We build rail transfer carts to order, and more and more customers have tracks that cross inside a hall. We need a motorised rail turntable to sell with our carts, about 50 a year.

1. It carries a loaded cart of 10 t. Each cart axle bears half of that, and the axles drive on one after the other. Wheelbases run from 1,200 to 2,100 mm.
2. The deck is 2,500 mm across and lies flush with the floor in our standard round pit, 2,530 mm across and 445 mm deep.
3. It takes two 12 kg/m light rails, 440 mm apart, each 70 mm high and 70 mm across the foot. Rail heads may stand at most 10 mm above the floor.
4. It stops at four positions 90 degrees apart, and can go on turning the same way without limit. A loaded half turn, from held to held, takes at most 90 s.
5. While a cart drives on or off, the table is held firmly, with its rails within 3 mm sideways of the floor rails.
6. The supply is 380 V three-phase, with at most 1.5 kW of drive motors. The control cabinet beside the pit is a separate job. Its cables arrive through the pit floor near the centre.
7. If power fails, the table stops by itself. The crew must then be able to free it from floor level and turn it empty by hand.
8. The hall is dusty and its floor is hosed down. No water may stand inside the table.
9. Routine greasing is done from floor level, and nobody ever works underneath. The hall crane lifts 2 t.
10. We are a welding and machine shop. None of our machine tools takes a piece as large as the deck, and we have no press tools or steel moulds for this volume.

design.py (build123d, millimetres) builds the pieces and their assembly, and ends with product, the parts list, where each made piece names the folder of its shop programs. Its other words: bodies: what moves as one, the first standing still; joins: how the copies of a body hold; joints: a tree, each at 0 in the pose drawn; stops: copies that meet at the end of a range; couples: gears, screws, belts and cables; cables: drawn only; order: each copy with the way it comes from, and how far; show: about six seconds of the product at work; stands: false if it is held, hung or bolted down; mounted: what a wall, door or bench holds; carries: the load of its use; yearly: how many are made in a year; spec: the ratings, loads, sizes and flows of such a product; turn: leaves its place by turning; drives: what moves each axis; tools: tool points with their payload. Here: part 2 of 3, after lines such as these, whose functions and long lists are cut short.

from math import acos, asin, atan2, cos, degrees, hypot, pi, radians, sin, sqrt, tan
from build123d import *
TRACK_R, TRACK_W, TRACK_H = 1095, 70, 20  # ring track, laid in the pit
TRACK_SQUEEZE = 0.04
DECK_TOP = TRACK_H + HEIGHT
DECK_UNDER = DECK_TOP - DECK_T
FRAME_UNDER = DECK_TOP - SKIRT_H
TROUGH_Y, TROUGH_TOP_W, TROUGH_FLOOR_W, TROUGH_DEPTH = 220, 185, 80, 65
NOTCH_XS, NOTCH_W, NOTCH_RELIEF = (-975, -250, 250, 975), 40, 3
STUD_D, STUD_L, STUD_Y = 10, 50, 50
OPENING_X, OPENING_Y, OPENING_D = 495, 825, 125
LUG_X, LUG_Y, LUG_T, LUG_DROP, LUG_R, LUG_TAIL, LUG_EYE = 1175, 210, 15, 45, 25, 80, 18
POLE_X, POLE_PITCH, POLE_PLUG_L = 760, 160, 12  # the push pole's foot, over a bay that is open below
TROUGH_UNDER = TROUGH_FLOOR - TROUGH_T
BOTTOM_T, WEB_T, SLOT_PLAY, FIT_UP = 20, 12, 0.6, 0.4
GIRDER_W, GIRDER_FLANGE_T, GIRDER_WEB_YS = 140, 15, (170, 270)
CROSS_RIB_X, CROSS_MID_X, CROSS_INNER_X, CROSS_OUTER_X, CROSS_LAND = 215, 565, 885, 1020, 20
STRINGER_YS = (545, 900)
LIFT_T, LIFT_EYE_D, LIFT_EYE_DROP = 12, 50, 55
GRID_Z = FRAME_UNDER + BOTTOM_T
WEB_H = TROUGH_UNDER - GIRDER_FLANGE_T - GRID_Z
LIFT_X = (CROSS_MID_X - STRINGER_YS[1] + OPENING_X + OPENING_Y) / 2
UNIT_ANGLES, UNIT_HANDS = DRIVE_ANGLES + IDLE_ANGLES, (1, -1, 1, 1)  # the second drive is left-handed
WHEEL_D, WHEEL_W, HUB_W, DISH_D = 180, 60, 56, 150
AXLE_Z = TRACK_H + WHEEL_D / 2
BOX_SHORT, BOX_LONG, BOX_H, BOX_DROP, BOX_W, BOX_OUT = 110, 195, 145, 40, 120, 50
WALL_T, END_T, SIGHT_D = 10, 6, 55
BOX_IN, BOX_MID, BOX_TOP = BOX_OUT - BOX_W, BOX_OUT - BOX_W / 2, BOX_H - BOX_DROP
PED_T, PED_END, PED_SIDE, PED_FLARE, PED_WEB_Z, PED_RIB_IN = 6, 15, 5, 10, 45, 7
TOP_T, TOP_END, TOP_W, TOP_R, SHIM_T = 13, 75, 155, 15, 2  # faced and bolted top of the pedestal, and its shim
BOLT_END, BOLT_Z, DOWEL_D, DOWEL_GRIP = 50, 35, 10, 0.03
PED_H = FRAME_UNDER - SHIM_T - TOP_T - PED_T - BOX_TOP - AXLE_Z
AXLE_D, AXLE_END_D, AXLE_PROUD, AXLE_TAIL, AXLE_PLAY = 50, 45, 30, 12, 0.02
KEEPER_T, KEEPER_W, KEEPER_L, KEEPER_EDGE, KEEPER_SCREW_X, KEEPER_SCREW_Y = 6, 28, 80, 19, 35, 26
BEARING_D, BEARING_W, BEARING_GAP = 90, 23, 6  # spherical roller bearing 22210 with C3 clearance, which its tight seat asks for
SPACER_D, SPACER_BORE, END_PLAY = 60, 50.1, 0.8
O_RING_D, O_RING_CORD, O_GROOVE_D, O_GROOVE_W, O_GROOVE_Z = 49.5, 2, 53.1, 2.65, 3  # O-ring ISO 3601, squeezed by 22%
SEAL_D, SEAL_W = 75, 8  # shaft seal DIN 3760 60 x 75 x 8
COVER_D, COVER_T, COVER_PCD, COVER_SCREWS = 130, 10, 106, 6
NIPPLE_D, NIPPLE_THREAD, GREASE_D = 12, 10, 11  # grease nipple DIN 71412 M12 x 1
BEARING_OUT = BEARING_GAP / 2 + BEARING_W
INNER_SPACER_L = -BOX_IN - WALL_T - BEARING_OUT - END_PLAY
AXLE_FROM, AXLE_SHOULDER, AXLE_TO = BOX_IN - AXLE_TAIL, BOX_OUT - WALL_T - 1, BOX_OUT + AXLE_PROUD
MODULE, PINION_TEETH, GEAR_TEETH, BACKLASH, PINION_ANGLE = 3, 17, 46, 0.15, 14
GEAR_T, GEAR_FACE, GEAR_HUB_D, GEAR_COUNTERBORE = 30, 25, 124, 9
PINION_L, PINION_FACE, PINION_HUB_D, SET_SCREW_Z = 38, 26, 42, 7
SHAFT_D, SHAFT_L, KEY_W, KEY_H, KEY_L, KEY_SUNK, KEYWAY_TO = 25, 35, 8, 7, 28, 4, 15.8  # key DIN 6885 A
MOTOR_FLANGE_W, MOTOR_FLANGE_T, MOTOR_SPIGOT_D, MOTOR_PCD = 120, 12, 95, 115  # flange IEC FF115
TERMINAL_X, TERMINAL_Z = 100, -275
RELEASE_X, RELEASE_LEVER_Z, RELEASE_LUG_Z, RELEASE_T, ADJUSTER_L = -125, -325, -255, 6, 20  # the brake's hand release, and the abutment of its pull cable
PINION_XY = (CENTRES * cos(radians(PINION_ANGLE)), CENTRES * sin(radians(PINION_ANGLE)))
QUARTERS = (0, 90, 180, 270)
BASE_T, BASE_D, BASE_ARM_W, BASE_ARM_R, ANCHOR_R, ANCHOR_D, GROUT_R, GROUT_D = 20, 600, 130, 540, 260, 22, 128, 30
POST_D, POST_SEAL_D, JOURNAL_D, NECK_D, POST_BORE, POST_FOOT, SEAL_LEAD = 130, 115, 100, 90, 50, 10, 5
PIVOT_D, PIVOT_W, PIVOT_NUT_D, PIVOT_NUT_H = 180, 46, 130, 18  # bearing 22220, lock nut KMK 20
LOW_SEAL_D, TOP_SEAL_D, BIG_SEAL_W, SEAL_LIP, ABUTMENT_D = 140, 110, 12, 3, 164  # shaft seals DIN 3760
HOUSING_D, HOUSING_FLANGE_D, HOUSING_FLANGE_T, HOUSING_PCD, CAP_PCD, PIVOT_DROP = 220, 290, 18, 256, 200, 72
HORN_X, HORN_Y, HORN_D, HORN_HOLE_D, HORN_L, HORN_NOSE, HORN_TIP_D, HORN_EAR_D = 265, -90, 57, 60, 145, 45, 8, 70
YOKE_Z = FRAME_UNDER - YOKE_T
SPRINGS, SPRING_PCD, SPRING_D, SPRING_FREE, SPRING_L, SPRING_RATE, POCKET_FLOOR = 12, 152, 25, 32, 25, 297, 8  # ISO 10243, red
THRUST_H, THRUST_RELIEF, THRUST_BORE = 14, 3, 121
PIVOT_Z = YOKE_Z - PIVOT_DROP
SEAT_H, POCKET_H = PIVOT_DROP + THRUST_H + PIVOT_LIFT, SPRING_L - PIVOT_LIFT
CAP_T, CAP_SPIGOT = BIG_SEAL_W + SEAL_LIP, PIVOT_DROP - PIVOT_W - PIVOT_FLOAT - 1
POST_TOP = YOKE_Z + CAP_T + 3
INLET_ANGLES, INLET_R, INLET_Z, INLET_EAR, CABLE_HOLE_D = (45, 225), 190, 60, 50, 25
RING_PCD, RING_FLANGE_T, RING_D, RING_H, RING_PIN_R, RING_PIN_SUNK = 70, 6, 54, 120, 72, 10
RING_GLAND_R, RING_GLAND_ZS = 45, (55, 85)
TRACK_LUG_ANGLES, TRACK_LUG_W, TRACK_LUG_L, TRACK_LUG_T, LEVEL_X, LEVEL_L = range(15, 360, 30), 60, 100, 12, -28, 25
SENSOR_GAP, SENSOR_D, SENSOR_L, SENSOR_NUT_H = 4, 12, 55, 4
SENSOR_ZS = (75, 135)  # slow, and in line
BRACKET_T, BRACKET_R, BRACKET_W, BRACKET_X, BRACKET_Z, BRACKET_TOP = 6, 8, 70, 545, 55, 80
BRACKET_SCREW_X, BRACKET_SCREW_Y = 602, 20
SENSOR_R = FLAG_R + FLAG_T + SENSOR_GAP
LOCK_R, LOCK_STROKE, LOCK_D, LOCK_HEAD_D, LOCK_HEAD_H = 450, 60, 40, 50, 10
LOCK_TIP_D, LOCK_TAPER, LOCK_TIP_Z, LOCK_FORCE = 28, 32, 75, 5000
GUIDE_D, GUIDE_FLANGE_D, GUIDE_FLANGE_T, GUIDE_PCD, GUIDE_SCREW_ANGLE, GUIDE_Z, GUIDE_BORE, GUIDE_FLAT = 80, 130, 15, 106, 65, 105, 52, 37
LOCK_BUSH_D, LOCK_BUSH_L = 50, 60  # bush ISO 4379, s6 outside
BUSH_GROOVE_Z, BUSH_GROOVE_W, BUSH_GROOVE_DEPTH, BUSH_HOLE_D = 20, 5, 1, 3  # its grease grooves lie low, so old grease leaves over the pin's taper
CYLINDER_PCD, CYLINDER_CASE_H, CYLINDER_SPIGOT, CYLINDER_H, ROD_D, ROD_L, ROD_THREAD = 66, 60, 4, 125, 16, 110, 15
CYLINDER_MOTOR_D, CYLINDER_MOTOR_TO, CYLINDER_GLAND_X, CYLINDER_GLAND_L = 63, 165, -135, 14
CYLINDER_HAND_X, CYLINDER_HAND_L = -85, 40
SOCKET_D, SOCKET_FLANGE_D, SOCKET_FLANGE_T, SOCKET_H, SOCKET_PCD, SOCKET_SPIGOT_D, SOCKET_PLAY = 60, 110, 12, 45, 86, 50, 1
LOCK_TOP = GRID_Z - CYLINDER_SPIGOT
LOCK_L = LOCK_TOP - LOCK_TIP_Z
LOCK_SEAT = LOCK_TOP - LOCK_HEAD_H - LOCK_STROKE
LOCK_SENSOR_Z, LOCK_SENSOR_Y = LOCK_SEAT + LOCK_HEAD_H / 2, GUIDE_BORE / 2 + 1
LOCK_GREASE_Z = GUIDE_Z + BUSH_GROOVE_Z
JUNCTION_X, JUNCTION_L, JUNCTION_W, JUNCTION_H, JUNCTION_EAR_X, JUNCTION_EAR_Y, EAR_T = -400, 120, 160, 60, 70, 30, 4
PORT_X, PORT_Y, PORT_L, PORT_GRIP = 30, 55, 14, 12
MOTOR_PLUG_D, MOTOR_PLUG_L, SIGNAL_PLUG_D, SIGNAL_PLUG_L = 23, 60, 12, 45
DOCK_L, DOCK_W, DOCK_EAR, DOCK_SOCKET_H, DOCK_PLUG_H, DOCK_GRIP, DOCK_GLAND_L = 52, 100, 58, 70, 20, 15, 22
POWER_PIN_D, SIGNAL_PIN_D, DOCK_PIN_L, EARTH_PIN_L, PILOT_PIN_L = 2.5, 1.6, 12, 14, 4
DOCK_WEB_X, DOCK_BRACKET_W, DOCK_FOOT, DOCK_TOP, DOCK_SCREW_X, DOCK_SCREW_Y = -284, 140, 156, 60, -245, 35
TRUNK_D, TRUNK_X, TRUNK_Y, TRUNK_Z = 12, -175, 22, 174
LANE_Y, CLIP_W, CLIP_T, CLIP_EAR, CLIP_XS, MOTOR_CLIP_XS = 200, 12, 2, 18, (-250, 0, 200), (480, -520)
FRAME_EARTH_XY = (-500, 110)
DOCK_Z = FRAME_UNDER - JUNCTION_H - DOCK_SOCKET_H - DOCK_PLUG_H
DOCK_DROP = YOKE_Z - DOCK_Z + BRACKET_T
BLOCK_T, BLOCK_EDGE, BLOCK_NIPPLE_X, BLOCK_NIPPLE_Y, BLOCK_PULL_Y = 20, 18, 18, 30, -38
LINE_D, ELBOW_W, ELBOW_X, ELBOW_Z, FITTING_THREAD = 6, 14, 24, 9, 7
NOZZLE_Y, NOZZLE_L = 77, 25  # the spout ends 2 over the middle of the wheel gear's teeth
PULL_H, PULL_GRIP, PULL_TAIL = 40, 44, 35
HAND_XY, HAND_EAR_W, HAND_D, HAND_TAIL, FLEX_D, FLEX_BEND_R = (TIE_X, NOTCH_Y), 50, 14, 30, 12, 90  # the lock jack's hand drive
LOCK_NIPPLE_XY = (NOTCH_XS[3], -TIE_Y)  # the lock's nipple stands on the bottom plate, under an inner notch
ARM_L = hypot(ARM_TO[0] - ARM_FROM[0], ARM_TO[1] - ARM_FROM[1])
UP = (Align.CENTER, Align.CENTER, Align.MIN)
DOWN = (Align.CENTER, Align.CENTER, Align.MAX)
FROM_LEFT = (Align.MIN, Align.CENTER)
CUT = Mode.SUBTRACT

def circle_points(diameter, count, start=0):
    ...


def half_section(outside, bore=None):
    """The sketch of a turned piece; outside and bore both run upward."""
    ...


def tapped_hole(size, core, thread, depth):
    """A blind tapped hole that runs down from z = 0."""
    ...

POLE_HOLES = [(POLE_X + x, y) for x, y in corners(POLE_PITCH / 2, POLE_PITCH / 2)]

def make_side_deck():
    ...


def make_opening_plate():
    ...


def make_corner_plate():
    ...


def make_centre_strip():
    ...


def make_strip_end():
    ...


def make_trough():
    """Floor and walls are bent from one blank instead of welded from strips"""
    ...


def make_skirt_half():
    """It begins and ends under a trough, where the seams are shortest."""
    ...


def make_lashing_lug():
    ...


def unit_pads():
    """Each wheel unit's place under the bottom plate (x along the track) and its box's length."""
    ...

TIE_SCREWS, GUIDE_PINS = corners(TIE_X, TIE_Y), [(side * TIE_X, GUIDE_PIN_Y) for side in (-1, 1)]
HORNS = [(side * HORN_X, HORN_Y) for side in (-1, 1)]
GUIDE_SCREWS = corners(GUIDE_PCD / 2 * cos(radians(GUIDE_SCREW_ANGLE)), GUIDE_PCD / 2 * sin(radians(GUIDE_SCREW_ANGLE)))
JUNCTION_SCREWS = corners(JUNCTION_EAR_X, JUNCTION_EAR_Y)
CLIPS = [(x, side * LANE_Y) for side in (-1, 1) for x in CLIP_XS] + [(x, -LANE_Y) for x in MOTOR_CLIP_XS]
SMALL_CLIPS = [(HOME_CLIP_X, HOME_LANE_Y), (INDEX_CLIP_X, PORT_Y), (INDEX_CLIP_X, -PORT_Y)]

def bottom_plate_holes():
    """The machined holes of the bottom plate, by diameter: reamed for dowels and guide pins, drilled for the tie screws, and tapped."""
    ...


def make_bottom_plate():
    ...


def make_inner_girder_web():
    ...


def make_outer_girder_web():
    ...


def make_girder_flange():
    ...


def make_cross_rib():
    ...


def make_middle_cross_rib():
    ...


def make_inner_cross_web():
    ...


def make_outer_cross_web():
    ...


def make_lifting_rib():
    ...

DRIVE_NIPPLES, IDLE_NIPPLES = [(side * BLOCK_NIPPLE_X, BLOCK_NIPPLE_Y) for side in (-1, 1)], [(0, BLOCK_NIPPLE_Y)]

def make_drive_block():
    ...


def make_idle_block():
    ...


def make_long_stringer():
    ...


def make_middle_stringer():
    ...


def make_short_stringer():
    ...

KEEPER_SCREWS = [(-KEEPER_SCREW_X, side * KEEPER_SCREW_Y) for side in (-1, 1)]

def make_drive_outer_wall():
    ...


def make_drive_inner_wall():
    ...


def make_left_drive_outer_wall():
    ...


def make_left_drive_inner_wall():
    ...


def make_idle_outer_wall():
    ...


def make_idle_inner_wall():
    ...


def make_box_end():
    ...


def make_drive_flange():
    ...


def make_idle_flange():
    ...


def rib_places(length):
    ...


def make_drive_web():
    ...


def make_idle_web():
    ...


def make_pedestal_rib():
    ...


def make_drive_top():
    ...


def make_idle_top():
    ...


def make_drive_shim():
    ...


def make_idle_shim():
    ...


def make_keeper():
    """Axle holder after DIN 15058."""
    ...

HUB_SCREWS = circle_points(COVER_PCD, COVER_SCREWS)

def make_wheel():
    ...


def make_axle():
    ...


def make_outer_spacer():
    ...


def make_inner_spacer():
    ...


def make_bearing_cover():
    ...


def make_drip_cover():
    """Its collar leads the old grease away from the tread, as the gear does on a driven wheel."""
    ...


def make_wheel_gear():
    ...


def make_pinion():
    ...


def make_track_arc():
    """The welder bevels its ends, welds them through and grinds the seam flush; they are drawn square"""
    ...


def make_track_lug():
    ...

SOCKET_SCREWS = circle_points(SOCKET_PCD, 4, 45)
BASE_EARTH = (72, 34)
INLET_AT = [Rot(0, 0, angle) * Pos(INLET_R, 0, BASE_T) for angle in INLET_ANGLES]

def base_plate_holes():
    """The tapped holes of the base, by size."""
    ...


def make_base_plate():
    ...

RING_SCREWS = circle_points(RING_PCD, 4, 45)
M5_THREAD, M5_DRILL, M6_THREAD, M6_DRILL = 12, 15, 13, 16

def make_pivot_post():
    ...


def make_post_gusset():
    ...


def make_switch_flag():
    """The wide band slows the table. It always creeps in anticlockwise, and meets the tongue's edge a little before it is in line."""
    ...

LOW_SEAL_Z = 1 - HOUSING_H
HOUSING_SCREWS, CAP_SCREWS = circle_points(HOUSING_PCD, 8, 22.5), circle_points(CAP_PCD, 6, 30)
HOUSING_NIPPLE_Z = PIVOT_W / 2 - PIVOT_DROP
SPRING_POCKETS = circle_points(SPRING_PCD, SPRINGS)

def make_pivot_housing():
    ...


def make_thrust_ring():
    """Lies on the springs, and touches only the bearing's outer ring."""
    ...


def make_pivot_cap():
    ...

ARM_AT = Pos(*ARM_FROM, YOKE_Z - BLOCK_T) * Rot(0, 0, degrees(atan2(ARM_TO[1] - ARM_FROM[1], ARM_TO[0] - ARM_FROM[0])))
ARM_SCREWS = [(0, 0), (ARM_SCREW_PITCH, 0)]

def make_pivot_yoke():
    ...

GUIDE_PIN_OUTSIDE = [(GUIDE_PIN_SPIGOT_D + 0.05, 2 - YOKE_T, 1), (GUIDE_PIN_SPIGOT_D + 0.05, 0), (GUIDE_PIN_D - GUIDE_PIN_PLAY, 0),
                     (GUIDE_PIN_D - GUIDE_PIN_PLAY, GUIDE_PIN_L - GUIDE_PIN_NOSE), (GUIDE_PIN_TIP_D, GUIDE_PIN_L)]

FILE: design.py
def make_guide_pin():
    with BuildPart() as pin:
        revolve(half_section(GUIDE_PIN_OUTSIDE), Axis.Z)
    return pin.part


HORN_OUTSIDE = [(HORN_D, 0, 1), (HORN_D, HORN_L - HORN_NOSE), (HORN_TIP_D, HORN_L)]
M16_THREAD, M16_DRILL = 30, 36


def make_guide_horn():
    hole = tapped_hole(16, 14, M16_THREAD, M16_DRILL)
    with BuildPart() as horn:
        revolve(half_section(HORN_OUTSIDE), Axis.Z)
        with Locations(Rot(180, 0, 0)):
            add(hole, mode=CUT)
    return horn.part


def make_nipple_arm():
    with BuildPart() as arm:
        with BuildSketch():
            with Locations((ARM_L / 2, 0)):
                SlotCenterToCenter(ARM_L, 2 * BLOCK_EDGE)
            with Locations(*ARM_SCREWS):
                Circle(9 / 2, mode=CUT)
            with Locations((ARM_L, 0)):
                Circle(NIPPLE_D / 2, mode=CUT)
        extrude(amount=BLOCK_T)
    return arm.part


def bent_section(outline, insides, outsides):
    """The side of a bent bracket, with these corners of its outline rounded."""
    with BuildSketch(Plane.XZ) as side:
        Polygon(*outline, align=None)
        for radius, bends in ((BRACKET_R, insides), (BRACKET_R + BRACKET_T, outsides)):
            fillet([v for v in side.vertices() if (round(v.X, 3), round(v.Y, 3)) in bends], radius)
    return side.sketch


def make_dock_bracket():
    """A Z of sheet: z = 0 under its foot, x = 0 on the face of its web that looks at the pivot."""
    t, high = BRACKET_T, DOCK_DROP
    outline = [(DOCK_FOOT, 0), (DOCK_FOOT, t), (t, t), (t, high), (-DOCK_TOP, high), (-DOCK_TOP, high - t), (0, high - t), (0, 0)]
    side = bent_section(outline, [(t, t), (0, high - t)], [(0, 0), (t, high)])
    with BuildPart() as bracket:
        extrude(side, amount=DOCK_BRACKET_W / 2, both=True)
        with Locations((DOCK_WEB_X - JUNCTION_X, 0)), GridLocations(0, 2 * DOCK_EAR, 1, 2):
            Hole(5 / 2)
        with Locations((DOCK_WEB_X - DOCK_SCREW_X, 0)), GridLocations(0, 2 * DOCK_SCREW_Y, 1, 2):
            Hole(9 / 2)
        with Locations(Plane.YZ.shift_origin((0, 0, TRUNK_Z - DOCK_Z + t))), GridLocations(2 * TRUNK_Y, 0, 2, 1):
            Hole(CABLE_HOLE_D / 2)
    return bracket.part


def make_switch_bracket():
    """An L of sheet: z = 0 on top of its flange, x = 0 on the face of its leg that looks at the flags."""
    t, low = BRACKET_T, BRACKET_Z - FRAME_UNDER
    side = bent_section([(0, 0), (0, low), (t, low), (t, -t), (BRACKET_TOP, -t), (BRACKET_TOP, 0)], [(t, -t)], [(0, 0)])
    with BuildPart() as bracket:
        extrude(side, amount=BRACKET_W / 2, both=True)
        with Locations(Plane.YZ), Locations(*[(0, z - FRAME_UNDER) for z in SENSOR_ZS]):
            Hole((SENSOR_D + 0.5) / 2)
        with Locations(*[(BRACKET_SCREW_X - BRACKET_X, side * BRACKET_SCREW_Y) for side in (-1, 1)]):
            Hole(9 / 2)
    return bracket.part


# The guide's heights count from the pit floor.
GUIDE_FLANGE_Z = FRAME_UNDER - GUIDE_FLANGE_T
GUIDE_OUTSIDE = [(GUIDE_D, GUIDE_Z, 1), (GUIDE_D, GUIDE_FLANGE_Z), (GUIDE_FLANGE_D, GUIDE_FLANGE_Z, 1), (GUIDE_FLANGE_D, FRAME_UNDER, 1),
                 (GUIDE_D, FRAME_UNDER), (GUIDE_D, GRID_Z, 1)]
GUIDE_INSIDE = [(LOCK_BUSH_D - 0.03, GUIDE_Z, 1), (LOCK_BUSH_D - 0.03, GUIDE_Z + LOCK_BUSH_L), (LOCK_D + 2, GUIDE_Z + LOCK_BUSH_L),
                (LOCK_D + 2, LOCK_SEAT), (GUIDE_BORE, LOCK_SEAT), (GUIDE_BORE, GRID_Z, 1)]
CYLINDER_SCREWS = circle_points(CYLINDER_PCD, 4, 45)
GUIDE_FLAT_D = 25
LOCK_OUTSIDE = [(LOCK_TIP_D, 0), (LOCK_D - 0.1, LOCK_TAPER), (LOCK_D - 0.1, LOCK_L - LOCK_HEAD_H),
                (LOCK_HEAD_D, LOCK_L - LOCK_HEAD_H, 0.5), (LOCK_HEAD_D, LOCK_L, 1)]
M10_THREAD, M10_DRILL = 18, 23
SOCKET_OUTSIDE = [(SOCKET_SPIGOT_D, -5, 1), (SOCKET_SPIGOT_D, 0), (SOCKET_FLANGE_D, 0, 0.5), (SOCKET_FLANGE_D, SOCKET_FLANGE_T, 1),
                  (SOCKET_D, SOCKET_FLANGE_T), (SOCKET_D, SOCKET_H, 1)]
SOCKET_BORE = [(LOCK_D + SOCKET_PLAY, -5, 0.5), (LOCK_D + SOCKET_PLAY, SOCKET_H, 1.5)]


def make_lock_guide():
    hole = tapped_hole(6, 5, M6_THREAD, M6_DRILL)
    with BuildPart() as guide:
        revolve(half_section(GUIDE_OUTSIDE, GUIDE_INSIDE), Axis.Z)
        with Locations(Plane.XY.offset(FRAME_UNDER)), Locations(*GUIDE_SCREWS):
            Hole(13.5 / 2, GUIDE_FLANGE_T)
        with Locations(Plane.XY.offset(GRID_Z)), Locations(*CYLINDER_SCREWS):
            add(hole, mode=CUT)
        with Locations(Plane.ZX.shift_origin((0, 0, LOCK_SENSOR_Z))):
            Cylinder(SENSOR_D / 2, GUIDE_D, align=UP, mode=CUT)
            with Locations((0, 0, GUIDE_FLAT)):
                Cylinder(GUIDE_FLAT_D / 2, GUIDE_D, align=UP, mode=CUT)
        with Locations(Plane.XZ.shift_origin((0, 0, LOCK_GREASE_Z))):
            Cylinder(NIPPLE_D / 2, GUIDE_D, align=UP, mode=CUT)
    return guide.part


def make_lock_pin():
    hole = tapped_hole(10, 8.5, M10_THREAD, M10_DRILL)
    with BuildPart() as pin:
        revolve(half_section(LOCK_OUTSIDE), Axis.Z)
        with Locations((0, 0, LOCK_L)):
            add(hole, mode=CUT)
    return pin.part


def make_lock_socket():
    with BuildPart() as socket:
        revolve(half_section(SOCKET_OUTSIDE, SOCKET_BORE), Axis.Z)
        with Locations(*SOCKET_SCREWS):
            Hole(11 / 2)
    return socket.part


# ---------------------------------------------------------------- bought parts

HEX_KEY = {5: 4, 6: 5, 8: 6, 10: 8, 12: 10}
CAP_HEAD = {5: 8.5, 6: 10, 8: 13, 10: 16, 12: 18}


def hexagon(across_flats, plane=Plane.XY):
    with BuildSketch(plane) as outline:
        RegularPolygon(across_flats / 2, 6, major_radius=False)
    return outline.sketch


def cap_screw(d, length):
    with BuildPart() as screw:
        Cylinder(d / 2, length, align=DOWN)
        Cylinder(CAP_HEAD[d] / 2, d, align=UP)
        extrude(hexagon(HEX_KEY[d], Plane.XY.offset(d)), amount=-0.55 * d, mode=CUT)
    return screw.part


def hex_bolt(d, length, across_flats, head):
    with BuildPart() as bolt:
        Cylinder(d / 2, length, align=DOWN)
        extrude(hexagon(across_flats), amount=head)
    return bolt.part


def make_cover_screw():
    with BuildPart() as screw:
        revolve(half_section([(8, -25), (8, -4.96), (17.92, 0)]), Axis.Z)
        extrude(hexagon(5), amount=-3.5, mode=CUT)
    return screw.part


def set_screw(d, length):
    with BuildPart() as screw:
        revolve(half_section([(d, -length, d / 10), (d, 0)]), Axis.Z)
        extrude(hexagon(d / 2), amount=-d / 2, mode=CUT)
    return screw.part


def make_o_ring():
    with BuildPart() as ring:
        Torus((O_RING_D + O_RING_CORD) / 2, O_RING_CORD / 2)
    return ring.part


def plain_ring(bore, outside, height):
    with BuildPart() as ring:
        Cylinder(outside / 2, height, align=UP)
        Hole(bore / 2)
    return ring.part


def dowel(d, length, puller=None):
    with BuildPart() as pin:
        revolve(half_section([(d, 0, d / 10), (d, length, d / 10)]), Axis.Z)
        if puller:
            Cylinder(puller / 2, d, align=UP, mode=CUT)
    return pin.part


def thin_nut(d, across_flats, height):
    with BuildPart() as nut:
        extrude(hexagon(across_flats), amount=height)
        Hole(d / 2)
    return nut.part


def make_rail_stud():
    with BuildPart() as stud:
        revolve(half_section([(STUD_D, 0), (STUD_D, STUD_L, 1)]), Axis.Z)
    return stud.part


def roller_bearing(bore, outside, width, feed=0):
    """Inner ring with its two rows of rollers, and outer ring; z = 0 in the middle. feed: the width of its grease groove, which has three holes."""
    wall, half = outside - bore, width / 2
    land, edge, crown = bore + 0.35 * wall, bore + 0.72 * wall, bore + 0.82 * wall
    with BuildPart() as inner:
        rollers = [(land, -half), (land, 2 - half), (edge, 2 - half), (crown, -1), (crown, 1), (edge, half - 2), (land, half - 2), (land, half)]
        revolve(half_section(rollers, [(bore, -half, 1), (bore, half, 1)]), Axis.Z)
    with BuildPart() as outer:
        race = [(edge, -half), (edge, 2 - half), (crown, -1), (crown, 1), (edge, half - 2), (edge, half)]
        revolve(half_section([(outside, -half, 1), (outside, half, 1)], [(d + 0.06, z) for d, z in race]), Axis.Z)
        if feed:
            with BuildSketch():
                Circle(outside)
                Circle(outside / 2 - 1.5, mode=CUT)
            extrude(amount=feed / 2, both=True, mode=CUT)
            with PolarLocations(outside / 2, 3):
                Cylinder(feed / 4, wall / 2, rotation=(0, 90, 0), mode=CUT)
    return inner.part, outer.part


def shaft_seal(shaft, outside, width):
    """Its back is at the top. Grease that presses on its back lifts the lip and passes."""
    lip = shaft - 0.4
    with BuildPart() as seal:
        with BuildSketch(Plane.XZ):
            section = [(outside, 0), (outside, width), (shaft + 2, width), (lip, 0.35 * width), (shaft + 2, 0.15 * width),
                       (shaft + 5, 0.25 * width), (shaft + 5, width - 2), (outside - 4, width - 2), (outside - 4, 0)]
            Polygon(*[(d / 2, z) for d, z in section], align=None)
        revolve(axis=Axis.Z)
    return seal.part


def make_grease_nipple():
    with BuildPart() as nipple:
        revolve(half_section([(NIPPLE_D, -FITTING_THREAD), (NIPPLE_D, 4), (6, 5), (4.8, 9), (6.5, 11), (4, 14)]), Axis.Z)
        extrude(hexagon(14), amount=4)
        Hole(1)
    return nipple.part


def grease_elbow(spout=0):
    """A taper thread below z = 0, and the line's union nut toward +x. A spout leads the grease on beyond the thread."""
    length = max(spout, FITTING_THREAD)
    with BuildPart() as elbow:
        Cylinder(NIPPLE_D / 2, FITTING_THREAD, align=DOWN)
        Cylinder(LINE_D / 2, length, align=DOWN)
        Box(ELBOW_W, ELBOW_W, ELBOW_Z + ELBOW_W / 2, align=UP)
        outlet = Plane.YZ.shift_origin((0, 0, ELBOW_Z))
        with Locations(outlet):
            Cylinder(5, ELBOW_X, align=UP)
        extrude(hexagon(12, outlet.offset(ELBOW_X)), amount=-10)
        with Locations(outlet.offset(-2)):
            Cylinder(1.5, ELBOW_X + 2, align=UP, mode=CUT)
        with Locations((0, 0, ELBOW_Z)):
            Cylinder(1.25, ELBOW_Z + length, align=DOWN, mode=CUT)
    return elbow.part


def make_brake_pull():
    """Screwed in from above. Its T-handle is pulled up, and locks with a quarter turn; handle and barrel are drawn as one"""
    with BuildPart() as pull:
        revolve(half_section([(8, -PULL_TAIL), (10, -BLOCK_T), (NIPPLE_D, -BLOCK_T + 1), (NIPPLE_D, 0), (6, 0), (6, PULL_H - 5)]), Axis.Z)
        extrude(hexagon(17), amount=6)
        with Locations((0, 0, PULL_H - 5)):
            Cylinder(5, PULL_GRIP, rotation=(0, 90, 0))
    return pull.part


def make_hand_drive():
    """The end of the jack's flexible shaft, screwed in from below, with a hexagon for a 10 mm socket; spindle and sleeve are drawn as one"""
    with BuildPart() as end:
        revolve(half_section([(FLEX_D + 3, -HAND_TAIL, 1), (FLEX_D + 3, 0), (HAND_D, 0), (HAND_D, BOTTOM_T, 1), (8, BOTTOM_T), (8, BOTTOM_T + 5)]), Axis.Z)
        extrude(hexagon(19), amount=-8)
        extrude(hexagon(10, Plane.XY.offset(BOTTOM_T + 5)), amount=15)
    return end.part


def make_pivot_nut():
    with BuildPart() as nut:
        revolve(half_section([(112, 0), (PIVOT_NUT_D, 4), (PIVOT_NUT_D, PIVOT_NUT_H)], [(JOURNAL_D, 0), (JOURNAL_D, PIVOT_NUT_H)]), Axis.Z)
        with PolarLocations(PIVOT_NUT_D / 2, 4):
            Box(8, 10, PIVOT_NUT_H, align=UP, mode=CUT)
    return nut.part


def make_gear_motor():
    """Flange at z = 0; behind it the neck, the cycloidal stage, the finned motor, and the cowl over brake and fan.
    The brake's release lever is drawn as part of the case"""
    shell = [(124, -400), (148, -385), (148, -300), (128, -300), (128, -140), (112, -135), (140, -118), (140, -100), (170, -100), (170, -92),
             (164, -92), (164, -68), (170, -68), (170, -56), (84, -48), (84, 0), (MOTOR_SPIGOT_D - 0.03, 0), (MOTOR_SPIGOT_D - 0.03, 3, 0.5)]
    with BuildPart() as motor:
        revolve(half_section(shell, [(0, -400), (0, -45), (45.06, -45), (45.06, -30), (35.06, -30), (35.06, -1), (60, -1), (60, 3)]), Axis.Z)
        with BuildSketch():
            RectangleRounded(MOTOR_FLANGE_W, MOTOR_FLANGE_W, 18)
            Circle(40, mode=CUT)
        extrude(amount=-MOTOR_FLANGE_T)
        with Locations(Plane.XY.offset(-300)), PolarLocations(68, 24):
            Box(12, 3, 150, align=UP)
        with Locations(Plane.XY.offset(-100)), PolarLocations(77, 8, 22.5):
            Cylinder(6.5, 6, align=DOWN)
        with Locations((45, 0, TERMINAL_Z + 65)):
            Box(TERMINAL_X - 25, 80, 90, align=(Align.MIN, Align.CENTER, Align.CENTER))
        with Locations((TERMINAL_X, 0, TERMINAL_Z)):
            Cylinder(12, 20, align=UP)
        with Locations((RELEASE_X - 10, 0, RELEASE_LEVER_Z), (RELEASE_X - 10, 0, RELEASE_LUG_Z)):
            Box(-RELEASE_X - 45, 20, RELEASE_T, align=(Align.MIN, Align.CENTER, Align.MAX))
        with Locations((RELEASE_X, 0, RELEASE_LUG_Z)):
            Cylinder(5, ADJUSTER_L, align=UP)
        with Locations((0, 0, -400)), GridLocations(14, 0, 7, 1):
            Box(7, 70, 3, align=UP, mode=CUT)
        with PolarLocations(MOTOR_PCD / 2, 4, 45):
            Hole(10 / 2, MOTOR_FLANGE_T)
    return motor.part


def key_outline(plane):
    with BuildSketch(plane) as outline:
        SlotOverall(KEY_L, KEY_W, rotation=90)
    return outline.sketch


KEY_PLANE = Plane((SHAFT_D / 2 - KEY_SUNK, 0, SHAFT_L / 2), (0, 1, 0), (1, 0, 0))


def make_motor_shaft():
    with BuildPart() as shaft:
        revolve(half_section([(45, -44.95), (45, -30.05), (35, -30.05), (35, 0), (SHAFT_D, 0), (SHAFT_D, SHAFT_L, 1)]), Axis.Z)
        extrude(key_outline(KEY_PLANE), amount=KEY_H, mode=CUT)
    return shaft.part


def make_shaft_key():
    with BuildPart() as key:
        extrude(key_outline(Plane.XY), amount=KEY_H)
    return key.part


def make_slip_ring_stator():
    with BuildPart() as stator:
        revolve(half_section([(POST_BORE - 0.2, -3, 1), (POST_BORE - 0.2, 0), (NECK_D - 2, 0), (NECK_D - 2, RING_FLANGE_T), (30, RING_FLANGE_T),
                              (30, 20), (40, 20), (40, RING_H - 10)]), Axis.Z)
        with Locations(*RING_SCREWS):
            Hole(5.5 / 2)
    return stator.part


def make_slip_ring_rotor():
    foot = RING_FLANGE_T + 1
    with BuildPart() as rotor:
        revolve(half_section([(RING_D, foot), (RING_D, RING_H, 3)], [(30.06, foot), (30.06, 19.95), (40.06, 19.95), (40.06, RING_H - 9.95), (0, RING_H - 9.95), (0, RING_H)]), Axis.Z)
        with BuildSketch(Plane.XY.offset(foot + 7)):
            with Locations((22, 0)):
                Rectangle(RING_PIN_R - 12, 20, align=FROM_LEFT)
            with Locations((RING_PIN_R + 10, 0)):
                SlotCenterToCenter(24, 8.1, mode=CUT)
        extrude(amount=3)
        with Locations(Plane.YZ.offset(-RING_GLAND_R)), Locations(*[(0, z) for z in RING_GLAND_ZS]):
            Cylinder(11, RING_GLAND_R - 22, align=UP)
    return rotor.part


def inlet(poles):
    """A box with a keyed inlet on its outer side and a gland toward the post."""
    with BuildPart() as box:
        with BuildSketch():
            RectangleRounded(80, 80, 6)
        extrude(amount=65)
        with BuildSketch():
            RectangleRounded(24, 2 * INLET_EAR + 20, 6)
            with GridLocations(0, 2 * INLET_EAR, 1, 2):
                Circle(6.6 / 2, mode=CUT)
        extrude(amount=4)
        with Locations(Plane.YZ.shift_origin((0, 0, INLET_Z - BASE_T))):
            Cylinder(12, 62, align=DOWN)
            Cylinder(16, 68, align=UP)
            with Locations((0, 0, 50)):
                Cylinder(13, 20, align=UP, mode=CUT)
                with Locations((0, 0, 0), *circle_points(16, poles - 1)):
                    Cylinder(1, 12, align=UP)
                with Locations((0, 12.5)):
                    Box(3, 3, 16, align=UP)
    return box.part


def make_proximity_switch():
    with BuildPart() as switch:
        revolve(half_section([(SENSOR_D, 0, 0.5), (SENSOR_D, SENSOR_L - 8), (9, SENSOR_L - 8), (8, SENSOR_L)]), Axis.Z)
    return switch.part


def make_lock_cylinder():
    """A worm screw jack: the gear case, the tube that guards and guides its rod, and the motor at its side, with an inlet for the hand drive."""
    outside = [(GUIDE_BORE - 0.1, -CYLINDER_SPIGOT, 0.5), (GUIDE_BORE - 0.1, 0), (GUIDE_D - 2, 0), (GUIDE_D - 2, CYLINDER_CASE_H, 1),
               (36, CYLINDER_CASE_H), (36, CYLINDER_H, 3)]
    bore = [(ROD_D + 0.06, -CYLINDER_SPIGOT), (ROD_D + 0.06, ROD_L), (0, ROD_L), (0, CYLINDER_H)]
    with BuildPart() as case:
        revolve(half_section(outside, bore), Axis.Z)
        with Locations(Plane.YZ.shift_origin((0, 0, CYLINDER_MOTOR_D / 2 + 1)).offset(-CYLINDER_MOTOR_TO)):
            Cylinder(CYLINDER_MOTOR_D / 2, CYLINDER_MOTOR_TO - 45, align=UP)
            Cylinder(20, CYLINDER_MOTOR_TO - 30, align=UP)
        with Locations((CYLINDER_GLAND_X, 0, -CYLINDER_GLAND_L)):
            Cylinder(8, 2 * CYLINDER_GLAND_L, align=UP)
        with Locations((CYLINDER_HAND_X, 0, -CYLINDER_HAND_L)):
            Cylinder(11, CYLINDER_HAND_L + 10, align=UP)
        with Locations(*CYLINDER_SCREWS):
            Hole(6.6 / 2)
    return case.part


def make_lock_rod():
    with BuildPart() as rod:
        revolve(half_section([(10, -ROD_THREAD, 1), (10, 0), (ROD_D, 0), (ROD_D, ROD_L)]), Axis.Z)
    return rod.part


def make_lock_bush():
    """Two holes join a ring groove outside to one inside, so it takes grease however it is turned in its seat."""
    with BuildPart() as bush:
        revolve(half_section([(LOCK_BUSH_D + 0.05, 0, 0.5), (LOCK_BUSH_D + 0.05, LOCK_BUSH_L, 1)], [(LOCK_D, 0, 0.5), (LOCK_D, LOCK_BUSH_L, 1)]), Axis.Z)
        with BuildSketch(Plane.XY.offset(BUSH_GROOVE_Z)):
            Circle(LOCK_BUSH_D)
            Circle(LOCK_BUSH_D / 2 - BUSH_GROOVE_DEPTH, mode=CUT)
            Circle(LOCK_D / 2 + BUSH_GROOVE_DEPTH)
        extrude(amount=BUSH_GROOVE_W / 2, both=True, mode=CUT)
        with Locations(Plane.XZ.shift_origin((0, 0, BUSH_GROOVE_Z))):
            Cylinder(BUSH_HOLE_D / 2, LOCK_BUSH_D, mode=CUT)
    return bush.part


def make_cable_bush():
    hole, length = CABLE_HOLE_D, 20
    with BuildPart() as bush:
        revolve(half_section([(hole + 0.8, -length, 1), (hole + 0.8, 0), (hole + 6, 0), (hole + 6, 3, 1)], [(hole - 6, -length, 1), (hole - 6, 3, 1)]), Axis.Z)
    return bush.part


def cable_clip(d):
    """Hangs under z = 0, with its loop along x."""
    with BuildPart() as clip:
        with BuildSketch(Plane.YZ):
            Rectangle(CLIP_EAR + 8, CLIP_T, align=(Align.MIN, Align.MAX))
            with Locations((0, -d / 2 - CLIP_T)):
                Circle(d / 2 + CLIP_T)
                Circle(d / 2 + 0.2, mode=CUT)
        extrude(amount=CLIP_W / 2, both=True)
        with Locations((0, CLIP_EAR)):
            Hole(6.6 / 2)
    return clip.part


# The junction box's sockets, each with z pointing out of its wall
MOTOR_PORTS = [Pos(side * PORT_X, -JUNCTION_W / 2, -JUNCTION_H / 2) * Rot(90, 0, 0) for side in (1, -1)]
LOCK_PORT, HOME_PORT = [Pos(side * PORT_X, JUNCTION_W / 2, -JUNCTION_H / 2) * Rot(-90, 0, 0) for side in (1, -1)]
INDEX_PORTS = [Pos(-JUNCTION_L / 2, side * PORT_Y, -JUNCTION_H / 2) * Rot(0, -90, 0) for side in (1, -1)]
PORTS = [(MOTOR_PLUG_D, port) for port in MOTOR_PORTS] + [(SIGNAL_PLUG_D, port) for port in (LOCK_PORT, HOME_PORT, *INDEX_PORTS)]
DOCK_SCREWS = [(0, side * DOCK_EAR) for side in (-1, 1)]

def make_junction_box():
    """Hangs under z = 0. Each socket has a thread for its plug's nut, and a key."""
    with BuildPart() as box:
        with BuildSketch():
            RectangleRounded(JUNCTION_L, JUNCTION_W, 6)
        extrude(amount=-JUNCTION_H)
        with BuildSketch():
            RectangleRounded(2 * JUNCTION_EAR_X + 20, 2 * JUNCTION_EAR_Y + 20, 6)
            with Locations(*JUNCTION_SCREWS):
                Circle(6.6 / 2, mode=CUT)
        extrude(amount=-EAR_T)
        with Locations(*[(x, y, -JUNCTION_H) for x, y in DOCK_SCREWS]):
            Cylinder(5 / 2, M5_THREAD, align=UP, mode=CUT)
        for d, port in PORTS:
            with Locations(port):
                Cylinder(d / 2, PORT_L, align=UP)
                with Locations((0, 0, PORT_L)):
                    Cylinder(d / 2 - 1.8, 8, align=DOWN, mode=CUT)
                    with Locations((0, d / 2 - 2)):
                        Box(1.5, 2, 8, align=DOWN)
    return box.part


def plug(d, length):
    """A coupling nut whose mouth is at z = 0, and the grip behind it."""
    outside = [(d + 4, 0, 0.5), (d + 4, PORT_GRIP + 4, 0.5), (d + 1, PORT_GRIP + 4), (d + 1, length - 12), (0.75 * d, length)]
    with BuildPart() as body:
        revolve(half_section(outside, [(d, 0), (d, PORT_GRIP), (0, PORT_GRIP), (0, length)]), Axis.Z)
    return body.part


def dock_half(height):
    """The housing of either half, on its foot at z = 0."""
    with BuildPart(mode=Mode.PRIVATE) as half:
        with BuildSketch():
            RectangleRounded(DOCK_L, DOCK_W, 5)
        extrude(amount=height)
        with BuildSketch():
            RectangleRounded(24, 2 * DOCK_EAR + 16, 5)
            with Locations(*DOCK_SCREWS):
                Circle(5.5 / 2, mode=CUT)
        extrude(amount=EAR_T)
    return half.part


# The dock's contacts (x, y, diameter, length of the pin). Earth parts last; the two pilot pins part first, as soon as the yoke sinks to its rest.
DOCK_CONTACTS = ([(x, y, POWER_PIN_D, EARTH_PIN_L if (x, y) == (8, -34) else DOCK_PIN_L) for x in (-8, 8) for y in (-34, -22, -10)]
                 + [(x, y, SIGNAL_PIN_D, PILOT_PIN_L if x and y == 34 else DOCK_PIN_L) for x in (-10, 0, 10) for y in (10, 18, 26, 34)])


def make_dock_socket():
    """The supply side, which stays in the pit: its sleeves lie sunk in the insert, where no finger reaches them."""
    housing = dock_half(DOCK_SOCKET_H)
    with BuildPart() as socket:
        add(housing)
        with Locations((0, 0, DOCK_SOCKET_H)):
            Box(DOCK_L - 12.4, DOCK_W - 12.4, DOCK_GRIP, align=UP)
        chamfer(socket.faces().sort_by(Axis.Z)[-1].edges(), 3)
        for x, y, d, length in DOCK_CONTACTS:
            with Locations((x, y, DOCK_SOCKET_H + DOCK_GRIP)):
                Cylinder(d / 2 + 0.2, DOCK_GRIP, align=DOWN, mode=CUT)
        with Locations(Plane.YZ.shift_origin((0, 0, TRUNK_Z - DOCK_Z)).offset(DOCK_L / 2)), GridLocations(2 * TRUNK_Y, 0, 2, 1):
            Cylinder(12, DOCK_GLAND_L, align=UP)
    return socket.part


def make_dock_plug():
    """The load side, which leaves with the table: pins in a shroud. It hangs upside down."""
    housing, floor = dock_half(DOCK_PLUG_H), DOCK_PLUG_H - DOCK_GRIP - 1
    with BuildPart() as half:
        add(housing)
        with Locations((0, 0, floor)):
            Box(DOCK_L - 12, DOCK_W - 12, DOCK_PLUG_H, align=UP, mode=CUT)
        for x, y, d, length in DOCK_CONTACTS:
            with Locations((x, -y, floor)):
                Cylinder(d / 2, length, align=UP)
    return half.part


# ---------------------------------------------------------------- places


def upright(origin, along, thickness):
    """For a plate on edge: its x runs along that direction, its y up, and origin lies in the middle of its thickness."""
    return Plane(origin, along, Vector(along).cross(Vector(0, 0, 1))).location * Pos(0, 0, -thickness / 2)


def turned_by(angles, *places):
    return [Rot(0, 0, angle) * place for angle in angles for place in places]


def within(frames, *places):
    return [frame * place for frame in frames for place in places]


def points_at(points, z, flipped=False):
    return [Pos(x, y, z) * Rot(180 * flipped, 0, 0) for x, y in points]


X, Y, HALVES, FLIP = (1, 0, 0), (0, 1, 0), (0, 180), Rot(180, 0, 0)
UNIT_AT = turned_by(UNIT_ANGLES, Pos(TRACK_R, 0, AXLE_Z) * Plane.YZ.location)
DRIVE_AT, IDLE_AT = UNIT_AT[:2], UNIT_AT[2:]
PAD_AT = [pad for pad, length in unit_pads()]
# In the left-handed unit, axle, keeper and gear motor are turned over.
TURNED_OVER = [Rot(0, 0, 90 * (1 - hand)) for hand in UNIT_HANDS]
MESH = [Rot(0, 0, hand * PINION_ANGLE) for hand in UNIT_HANDS]
AXLE_AT = [unit * over for unit, over in zip(UNIT_AT, TURNED_OVER)]
HUB_AT = [axle * mesh for axle, mesh in zip(AXLE_AT, MESH)]
SPACER_ZS = (BEARING_OUT, -BEARING_OUT - INNER_SPACER_L)
OUTER_FACE, INNER_FACE = Pos(0, 0, HUB_W / 2), FLIP * Pos(0, 0, HUB_W / 2)
# The inner seal's lip looks outward: old grease leaves there, and drops 20 inside the ring track. The pivot's lower lip looks outward too.
SEAL_AT = within(HUB_AT, OUTER_FACE, INNER_FACE * Pos(0, 0, SEAL_W) * FLIP)
COVER_AT = within(HUB_AT, OUTER_FACE) + within(HUB_AT[2:], INNER_FACE)
GEAR_AT = within(HUB_AT[:2], INNER_FACE)
BEARING_AT = within(UNIT_AT, *[Pos(0, 0, side * (BEARING_GAP + BEARING_W) / 2) for side in (1, -1)])
MOTOR_AT = [unit * Pos(hand * PINION_XY[0], PINION_XY[1], BOX_IN) * over for unit, hand, over in zip(DRIVE_AT, UNIT_HANDS, TURNED_OVER)]
PINION_AT = [motor * mesh for motor, mesh in zip(MOTOR_AT, MESH)]
FLANGE_Z = AXLE_Z + BOX_TOP
PED_Z = FLANGE_Z + PED_T
TOP_Z = PED_Z + PED_H
LOCK_AT = Pos(LOCK_R, 0, 0)
OUTWARD, HALF_TURN = Rot(0, 90, 0), Rot(0, 0, 180)
DECK_QUARTERS = turned_by(HALVES, Pos(0, 0, DECK_UNDER), Pos(0, 0, DECK_TOP) * FLIP)
TRACK_LUG_AT = turned_by(TRACK_LUG_ANGLES, Pos(TRACK_R - TRACK_W / 2, 0))
BUSH_AT = turned_by(INLET_ANGLES, Pos(POST_D / 2, 0, INLET_Z) * OUTWARD) + [
    place for side in (-1, 1) for place in (Pos(TRUNK_X, side * TRUNK_Y, FRAME_UNDER), Pos(DOCK_WEB_X, side * TRUNK_Y, TRUNK_Z) * OUTWARD)]
SOCKET_AT = turned_by(QUARTERS, Pos(LOCK_R, 0, BASE_T))
SENSOR_AT = [HALF_TURN * Pos(SENSOR_R, 0, z) * OUTWARD for z in SENSOR_ZS]
SENSOR_NUT_AT = within(SENSOR_AT, Pos(0, 0, BRACKET_X - SENSOR_R - SENSOR_NUT_H), Pos(0, 0, BRACKET_X - SENSOR_R + BRACKET_T))
JUNCTION_AT = Pos(JUNCTION_X, 0, FRAME_UNDER)
DOCK_PLUG_AT, DOCK_SOCKET_AT = JUNCTION_AT * Pos(0, 0, -JUNCTION_H) * FLIP, Pos(JUNCTION_X, 0, DOCK_Z)
PLUG_AT = [JUNCTION_AT * port * Pos(0, 0, PORT_L - PORT_GRIP) for d, port in PORTS]
EARTH_AT = [Pos(*FRAME_EARTH_XY, FRAME_UNDER) * FLIP, INLET_AT[0] * Pos(*BASE_EARTH)]
LOCK_SENSOR_AT = LOCK_AT * Pos(0, 0, LOCK_SENSOR_Z) * Rot(-90, 0, 0)
CLIP_AT = [Pos(x, y, FRAME_UNDER) * Rot(0, 0, 180 * (y < 0)) for x, y in CLIPS + SMALL_CLIPS]
# Each wheel unit's lifting opening: the signs of its x and y, and the side of the unit on which it lies
OPENING_SIGNS = [(1, -1), (-1, -1), (1, 1), (-1, 1)]
OPENING_SIDES = [sx * sy for sx, sy in OPENING_SIGNS]
BLOCK_AT = [Pos(sx * OPENING_X, sy * OPENING_Y, GRID_Z - BLOCK_T) * Rot(0, 0, degrees(atan2(sy, sx)) - 90) for sx, sy in OPENING_SIGNS]
PULL_AT = within(BLOCK_AT[:2], Pos(0, BLOCK_PULL_Y, BLOCK_T))
# The eight grease points are four axles, two gears, the pivot and the lock. Under each nipple an elbow sends the grease off, and another takes it in.
AXLE_NIPPLES, GEAR_NIPPLES = DRIVE_NIPPLES[::-1] + 2 * IDLE_NIPPLES, DRIVE_NIPPLES
GREASE_AT = [block * Pos(*p) * Rot(0, 0, 90) for nipples in (AXLE_NIPPLES, GEAR_NIPPLES) for block, p in zip(BLOCK_AT, nipples)] + [
    ARM_AT * Pos(ARM_L, 0) * HALF_TURN, Pos(*LOCK_NIPPLE_XY, FRAME_UNDER) * HALF_TURN]
AXLE_ELBOW_AT = [unit * Pos(0, 0, AXLE_FROM) * Rot(0, 0, 90 * (1 - side)) * FLIP for unit, side in zip(UNIT_AT, OPENING_SIDES)]
NOZZLE_AT = [unit * Pos(0, NOZZLE_Y, BOX_IN) * Rot(0, 0, 90 * (1 - side)) * FLIP for unit, side in zip(DRIVE_AT, OPENING_SIDES)]
PIVOT_ELBOW_AT = Plane((HOUSING_D / 2, 0, YOKE_Z + HOUSING_NIPPLE_Z), (0, -1, 0), X).location
LOCK_ELBOW_AT = LOCK_AT * Plane((0, -GUIDE_D / 2, LOCK_GREASE_Z), (0, 0, 1), (0, -1, 0)).location
NIPPLE_ELBOW_AT = within(GREASE_AT, FLIP)


def copies(piece, places):
    return [place * piece for place in places]


if __name__ == "__main__":
    wheel_inner, wheel_outer = roller_bearing(AXLE_D, BEARING_D, BEARING_W)
    pivot_inner, pivot_outer = roller_bearing(JOURNAL_D, PIVOT_D, PIVOT_W, feed=8)
    assembly = Compound(children=[
        *copies(make_track_arc(), turned_by(QUARTERS, Pos(0, 0, TRACK_SQUEEZE))),  # Track arc
        *copies(make_track_lug(), TRACK_LUG_AT),  # Track lug
        *copies(set_screw(12, LEVEL_L), within(TRACK_LUG_AT, Pos(LEVEL_X, 0, LEVEL_L))),  # Levelling screw
        Pos() * make_base_plate(),  # Base plate-1
        Pos() * make_pivot_post(),  # Pivot post-1
        *copies(make_post_gusset(), turned_by(QUARTERS, upright((POST_D / 2, 0, BASE_T), X, WEB_T))),  # Post gusset
        *copies(make_switch_flag(), turned_by(QUARTERS, Pos(0, 0, BASE_T))),  # Switch flag
        *copies(make_lock_socket(), SOCKET_AT),  # Lock socket
        *copies(cap_screw(10, 25), within(SOCKET_AT, *points_at(SOCKET_SCREWS, SOCKET_FLANGE_T))),  # Socket screw
        INLET_AT[0] * inlet(7),  # Supply inlet-1
        INLET_AT[1] * inlet(12),  # Signal inlet-1
        *copies(cap_screw(6, 16), points_at(base_plate_holes()[6][:4], BASE_T + 4)),  # Inlet screw
        Pos(0, 0, PIVOT_Z + PIVOT_W / 2) * pivot_inner,  # Pivot bearing inner-1
        Pos(0, 0, PIVOT_Z + PIVOT_W / 2) * pivot_outer,  # Pivot bearing outer-1
        Pos(0, 0, PIVOT_Z + PIVOT_W) * make_pivot_nut(),  # Pivot nut-1
        Pos(0, 0, YOKE_Z) * make_pivot_housing(),  # Pivot housing-1
        *copies(plain_ring(SPRING_D / 2 + 0.5, SPRING_D - 0.5, SPRING_L), points_at(SPRING_POCKETS, YOKE_Z - SEAT_H - POCKET_H)),  # Hold-down spring
        Pos(0, 0, PIVOT_Z - THRUST_H) * make_thrust_ring(),  # Thrust ring-1
        Pos(0, 0, YOKE_Z) * make_pivot_cap(),  # Pivot cap-1
        Pos(0, 0, YOKE_Z + LOW_SEAL_Z) * shaft_seal(POST_SEAL_D, LOW_SEAL_D, BIG_SEAL_W),  # Lower pivot seal-1
        Pos(0, 0, YOKE_Z) * shaft_seal(NECK_D, TOP_SEAL_D, BIG_SEAL_W),  # Upper pivot seal-1
        *copies(cap_screw(8, 30), points_at(CAP_SCREWS, YOKE_Z + CAP_T)),  # Cap screw
        Pos(0, 0, YOKE_Z) * make_pivot_yoke(),  # Pivot yoke-1
        *copies(cap_screw(12, 35), points_at(HOUSING_SCREWS, YOKE_Z - HOUSING_FLANGE_T, True)),  # Housing screw
        *copies(make_guide_pin(), points_at(GUIDE_PINS, FRAME_UNDER)),  # Guide pin
        *copies(make_guide_horn(), points_at(HORNS, FRAME_UNDER)),  # Guide horn
        *copies(hex_bolt(16, 45, 24, 10), points_at(HORNS, YOKE_Z, True)),  # Horn bolt
        ARM_AT * make_nipple_arm(),  # Nipple arm-1
        *copies(cap_screw(8, 35), within([ARM_AT], *points_at(ARM_SCREWS, 0, True))),  # Arm screw
        *copies(cap_screw(12, 35), points_at(TIE_SCREWS, GRID_Z)),  # Tie screw
        Pos(0, 0, POST_TOP) * make_slip_ring_stator(),  # Slip ring stator-1
        Pos(0, 0, POST_TOP) * make_slip_ring_rotor(),  # Slip ring rotor-1
        *copies(cap_screw(5, 16), points_at(RING_SCREWS, POST_TOP + RING_FLANGE_T)),  # Slip ring screw
        Pos(RING_PIN_R, 0, YOKE_Z + CAP_T - RING_PIN_SUNK) * dowel(8, 40),  # Slip ring pin-1
        Pos(0, 0, FRAME_UNDER) * make_bottom_plate(),  # Bottom plate-1
        *copies(make_inner_girder_web(), turned_by(HALVES, upright((0, GIRDER_WEB_YS[0], GRID_Z), X, WEB_T))),  # Inner girder web
        *copies(make_outer_girder_web(), turned_by(HALVES, upright((0, GIRDER_WEB_YS[1], GRID_Z), X, WEB_T))),  # Outer girder web
        *copies(make_cross_rib(), turned_by(HALVES, upright((CROSS_RIB_X, 0, GRID_Z), Y, WEB_T))),  # Cross rib
        *copies(make_middle_cross_rib(), turned_by(HALVES, upright((CROSS_MID_X, 0, GRID_Z), Y, WEB_T))),  # Middle cross rib
        *copies(make_inner_cross_web(), turned_by(HALVES, upright((CROSS_INNER_X, 0, GRID_Z), Y, WEB_T))),  # Inner cross web
        *copies(make_outer_cross_web(), turned_by(HALVES, upright((CROSS_OUTER_X, 0, GRID_Z), Y, WEB_T))),  # Outer cross web
        *copies(make_lifting_rib(), turned_by(HALVES, *[upright((LIFT_X, s * (OPENING_X + OPENING_Y - LIFT_X), GRID_Z), (1, -s, 0), LIFT_T) for s in (1, -1)])),  # Lifting rib
        *copies(make_drive_block(), BLOCK_AT[:2]),  # Drive block
        *copies(make_idle_block(), BLOCK_AT[2:]),  # Idle block
        *copies(make_long_stringer(), turned_by(HALVES, *[upright((0, y, GRID_Z), X, WEB_T) for y in STRINGER_YS])),  # Long stringer
        *copies(make_middle_stringer(), turned_by(HALVES, *[upright(((CROSS_RIB_X + CROSS_MID_X) / 2, s * y, GRID_Z), X, WEB_T) for s in (1, -1) for y in STRINGER_YS])),  # Middle stringer
        *copies(make_short_stringer(), turned_by(HALVES, *[upright(((CROSS_MID_X + CROSS_INNER_X) / 2, s * STRINGER_YS[0], GRID_Z), X, WEB_T) for s in (1, -1)])),  # Short stringer
        *copies(make_girder_flange(), turned_by(HALVES, Pos(0, TROUGH_Y, GRID_Z + WEB_H))),  # Girder flange
        *copies(make_trough(), turned_by(HALVES, Pos(0, TROUGH_Y, TROUGH_UNDER))),  # Trough
        *copies(make_rail_stud(), turned_by(HALVES, *[Pos(x, TROUGH_Y + s * STUD_Y, TROUGH_UNDER) for x in NOTCH_XS for s in (-1, 1)])),  # Rail stud
        *copies(make_skirt_half(), turned_by(HALVES, Pos(0, 0, FRAME_UNDER))),  # Skirt half
        *copies(make_side_deck(), turned_by(HALVES, Pos(0, 0, DECK_UNDER))),  # Side deck
        *copies(make_opening_plate(), DECK_QUARTERS),  # Opening plate
        *copies(make_corner_plate(), DECK_QUARTERS),  # Corner plate
        Pos(0, 0, DECK_UNDER) * make_centre_strip(),  # Centre strip-1
        *copies(make_strip_end(), turned_by(HALVES, Pos(0, 0, DECK_UNDER))),  # Strip end
        *copies(set_screw(12, POLE_PLUG_L), turned_by(HALVES, *points_at(POLE_HOLES, DECK_TOP))),  # Pole plug
        *copies(make_lashing_lug(), turned_by(HALVES, *[upright((LUG_X, s * LUG_Y, FRAME_UNDER), X, LUG_T) for s in (1, -1)])),  # Lashing lug
        DRIVE_AT[0] * Pos(0, 0, BOX_OUT - WALL_T) * make_drive_outer_wall(),  # Drive outer wall-1
        DRIVE_AT[0] * Pos(0, 0, BOX_IN) * make_drive_inner_wall(),  # Drive inner wall-1
        DRIVE_AT[1] * Pos(0, 0, BOX_OUT - WALL_T) * make_left_drive_outer_wall(),  # Left drive outer wall-1
        DRIVE_AT[1] * Pos(0, 0, BOX_IN) * make_left_drive_inner_wall(),  # Left drive inner wall-1
        *copies(make_idle_outer_wall(), within(IDLE_AT, Pos(0, 0, BOX_OUT - WALL_T))),  # Idle outer wall
        *copies(make_idle_inner_wall(), within(IDLE_AT, Pos(0, 0, BOX_IN))),  # Idle inner wall
        *copies(make_box_end(), [pad * upright((s * (n - END_T) / 2, 0, AXLE_Z - BOX_DROP), Y, END_T) for pad, n in unit_pads() for s in (-1, 1)]),  # Box end
        *copies(make_drive_flange(), within(PAD_AT[:2], Pos(0, 0, FLANGE_Z))),  # Drive flange
        *copies(make_idle_flange(), within(PAD_AT[2:], Pos(0, 0, FLANGE_Z))),  # Idle flange
        *copies(make_drive_web(), within(PAD_AT[:2], *[upright((0, s * PED_WEB_Z, PED_Z), X, PED_T) for s in (-1, 1)])),  # Drive web
        *copies(make_idle_web(), within(PAD_AT[2:], *[upright((0, s * PED_WEB_Z, PED_Z), X, PED_T) for s in (-1, 1)])),  # Idle web
        *copies(make_pedestal_rib(), [pad * upright((x, 0, PED_Z), Y, PED_T) for pad, n in unit_pads() for x in rib_places(n)]),  # Pedestal rib
        *copies(make_drive_top(), within(PAD_AT[:2], Pos(0, 0, TOP_Z))),  # Drive top
        *copies(make_idle_top(), within(PAD_AT[2:], Pos(0, 0, TOP_Z))),  # Idle top
        *copies(make_drive_shim(), within(PAD_AT[:2], Pos(0, 0, TOP_Z + TOP_T))),  # Drive shim
        *copies(make_idle_shim(), within(PAD_AT[2:], Pos(0, 0, TOP_Z + TOP_T))),  # Idle shim
        *copies(plain_ring(17, 30, 3), points_at(bottom_plate_holes()[16], TOP_Z, True)),  # Unit washer
        *copies(hex_bolt(16, 35, 24, 10), points_at(bottom_plate_holes()[16], TOP_Z - 3, True)),  # Unit bolt
        *copies(dowel(DOWEL_D, 30, puller=6), points_at(bottom_plate_holes()[DOWEL_D], TOP_Z)),  # Unit dowel
        *copies(make_wheel(), HUB_AT),  # Wheel
        *copies(wheel_inner, BEARING_AT),  # Wheel bearing inner
        *copies(wheel_outer, BEARING_AT),  # Wheel bearing outer
        *copies(make_outer_spacer(), within(UNIT_AT, Pos(0, 0, SPACER_ZS[0]))),  # Outer spacer
        *copies(make_inner_spacer(), within(UNIT_AT, Pos(0, 0, SPACER_ZS[1]))),  # Inner spacer
        *copies(make_o_ring(), within(UNIT_AT, *[Pos(0, 0, z + O_GROOVE_Z + O_GROOVE_W / 2) for z in SPACER_ZS])),  # Spacer O-ring
        *copies(make_bearing_cover(), COVER_AT[:4]),  # Bearing cover
        *copies(make_drip_cover(), COVER_AT[4:]),  # Drip cover
        *copies(make_wheel_gear(), GEAR_AT),  # Wheel gear
        *copies(shaft_seal(SPACER_D, SEAL_D, SEAL_W), SEAL_AT),  # Wheel seal
        *copies(make_cover_screw(), within(COVER_AT, *points_at(HUB_SCREWS, COVER_T))),  # Cover screw
        *copies(cap_screw(8, 35), within(GEAR_AT, *points_at(HUB_SCREWS, GEAR_T - GEAR_COUNTERBORE))),  # Gear screw
        *copies(make_axle(), AXLE_AT),  # Axle
        *copies(make_keeper(), within(AXLE_AT, Pos(0, 0, BOX_IN - KEEPER_T))),  # Keeper
        *copies(cap_screw(8, 16), within(AXLE_AT, *points_at(KEEPER_SCREWS, BOX_IN - KEEPER_T, True))),  # Keeper screw
        *copies(make_grease_nipple(), within(GREASE_AT, Pos(0, 0, BLOCK_T))),  # Grease nipple
        *copies(grease_elbow(), NIPPLE_ELBOW_AT + AXLE_ELBOW_AT + [PIVOT_ELBOW_AT, LOCK_ELBOW_AT]),  # Grease elbow
        *copies(grease_elbow(NOZZLE_L), NOZZLE_AT),  # Gear nozzle
        *copies(make_brake_pull(), PULL_AT),  # Brake pull
        Pos(*HAND_XY, FRAME_UNDER) * make_hand_drive(),  # Hand drive-1
        *copies(make_gear_motor(), MOTOR_AT),  # Gear motor
        *copies(make_motor_shaft(), PINION_AT),  # Motor shaft
        *copies(make_shaft_key(), within(PINION_AT, KEY_PLANE.location)),  # Shaft key
        *copies(make_pinion(), PINION_AT),  # Pinion
        *copies(set_screw(6, 8), within(PINION_AT, Pos(0, SHAFT_D / 2 + 8, SET_SCREW_Z) * Rot(-90, 0, 0))),  # Set screw
        *copies(hex_bolt(8, 20, 13, 5.3), within(MOTOR_AT, *points_at(circle_points(MOTOR_PCD, 4, 45), -MOTOR_FLANGE_T, True))),  # Motor bolt
        LOCK_AT * make_lock_guide(),  # Lock guide-1
        LOCK_AT * Pos(0, 0, GUIDE_Z) * make_lock_bush(),  # Lock bush-1
        LOCK_AT * Pos(0, 0, LOCK_TIP_Z) * make_lock_pin(),  # Lock pin-1
        LOCK_AT * Pos(0, 0, GRID_Z) * make_lock_cylinder(),  # Lock cylinder-1
        LOCK_AT * Pos(0, 0, LOCK_TOP) * make_lock_rod(),  # Lock rod-1
        *copies(cap_screw(6, 70), within([LOCK_AT], *points_at(CYLINDER_SCREWS, GRID_Z + CYLINDER_CASE_H))),  # Cylinder screw
        *copies(cap_screw(12, 30), within([LOCK_AT], *points_at(GUIDE_SCREWS, GUIDE_FLANGE_Z, True))),  # Guide screw
        HALF_TURN * Pos(BRACKET_X, 0, FRAME_UNDER) * make_switch_bracket(),  # Switch bracket-1
        *copies(cap_screw(8, 16), points_at(bottom_plate_holes()[8], FRAME_UNDER - BRACKET_T, True)),  # Bracket screw
        *copies(make_proximity_switch(), SENSOR_AT),  # Index switch
        LOCK_SENSOR_AT * Pos(0, 0, LOCK_SENSOR_Y) * make_proximity_switch(),  # Lock switch-1
        *copies(thin_nut(SENSOR_D, 17, SENSOR_NUT_H), SENSOR_NUT_AT + [LOCK_SENSOR_AT * Pos(0, 0, GUIDE_FLAT)]),  # Switch nut
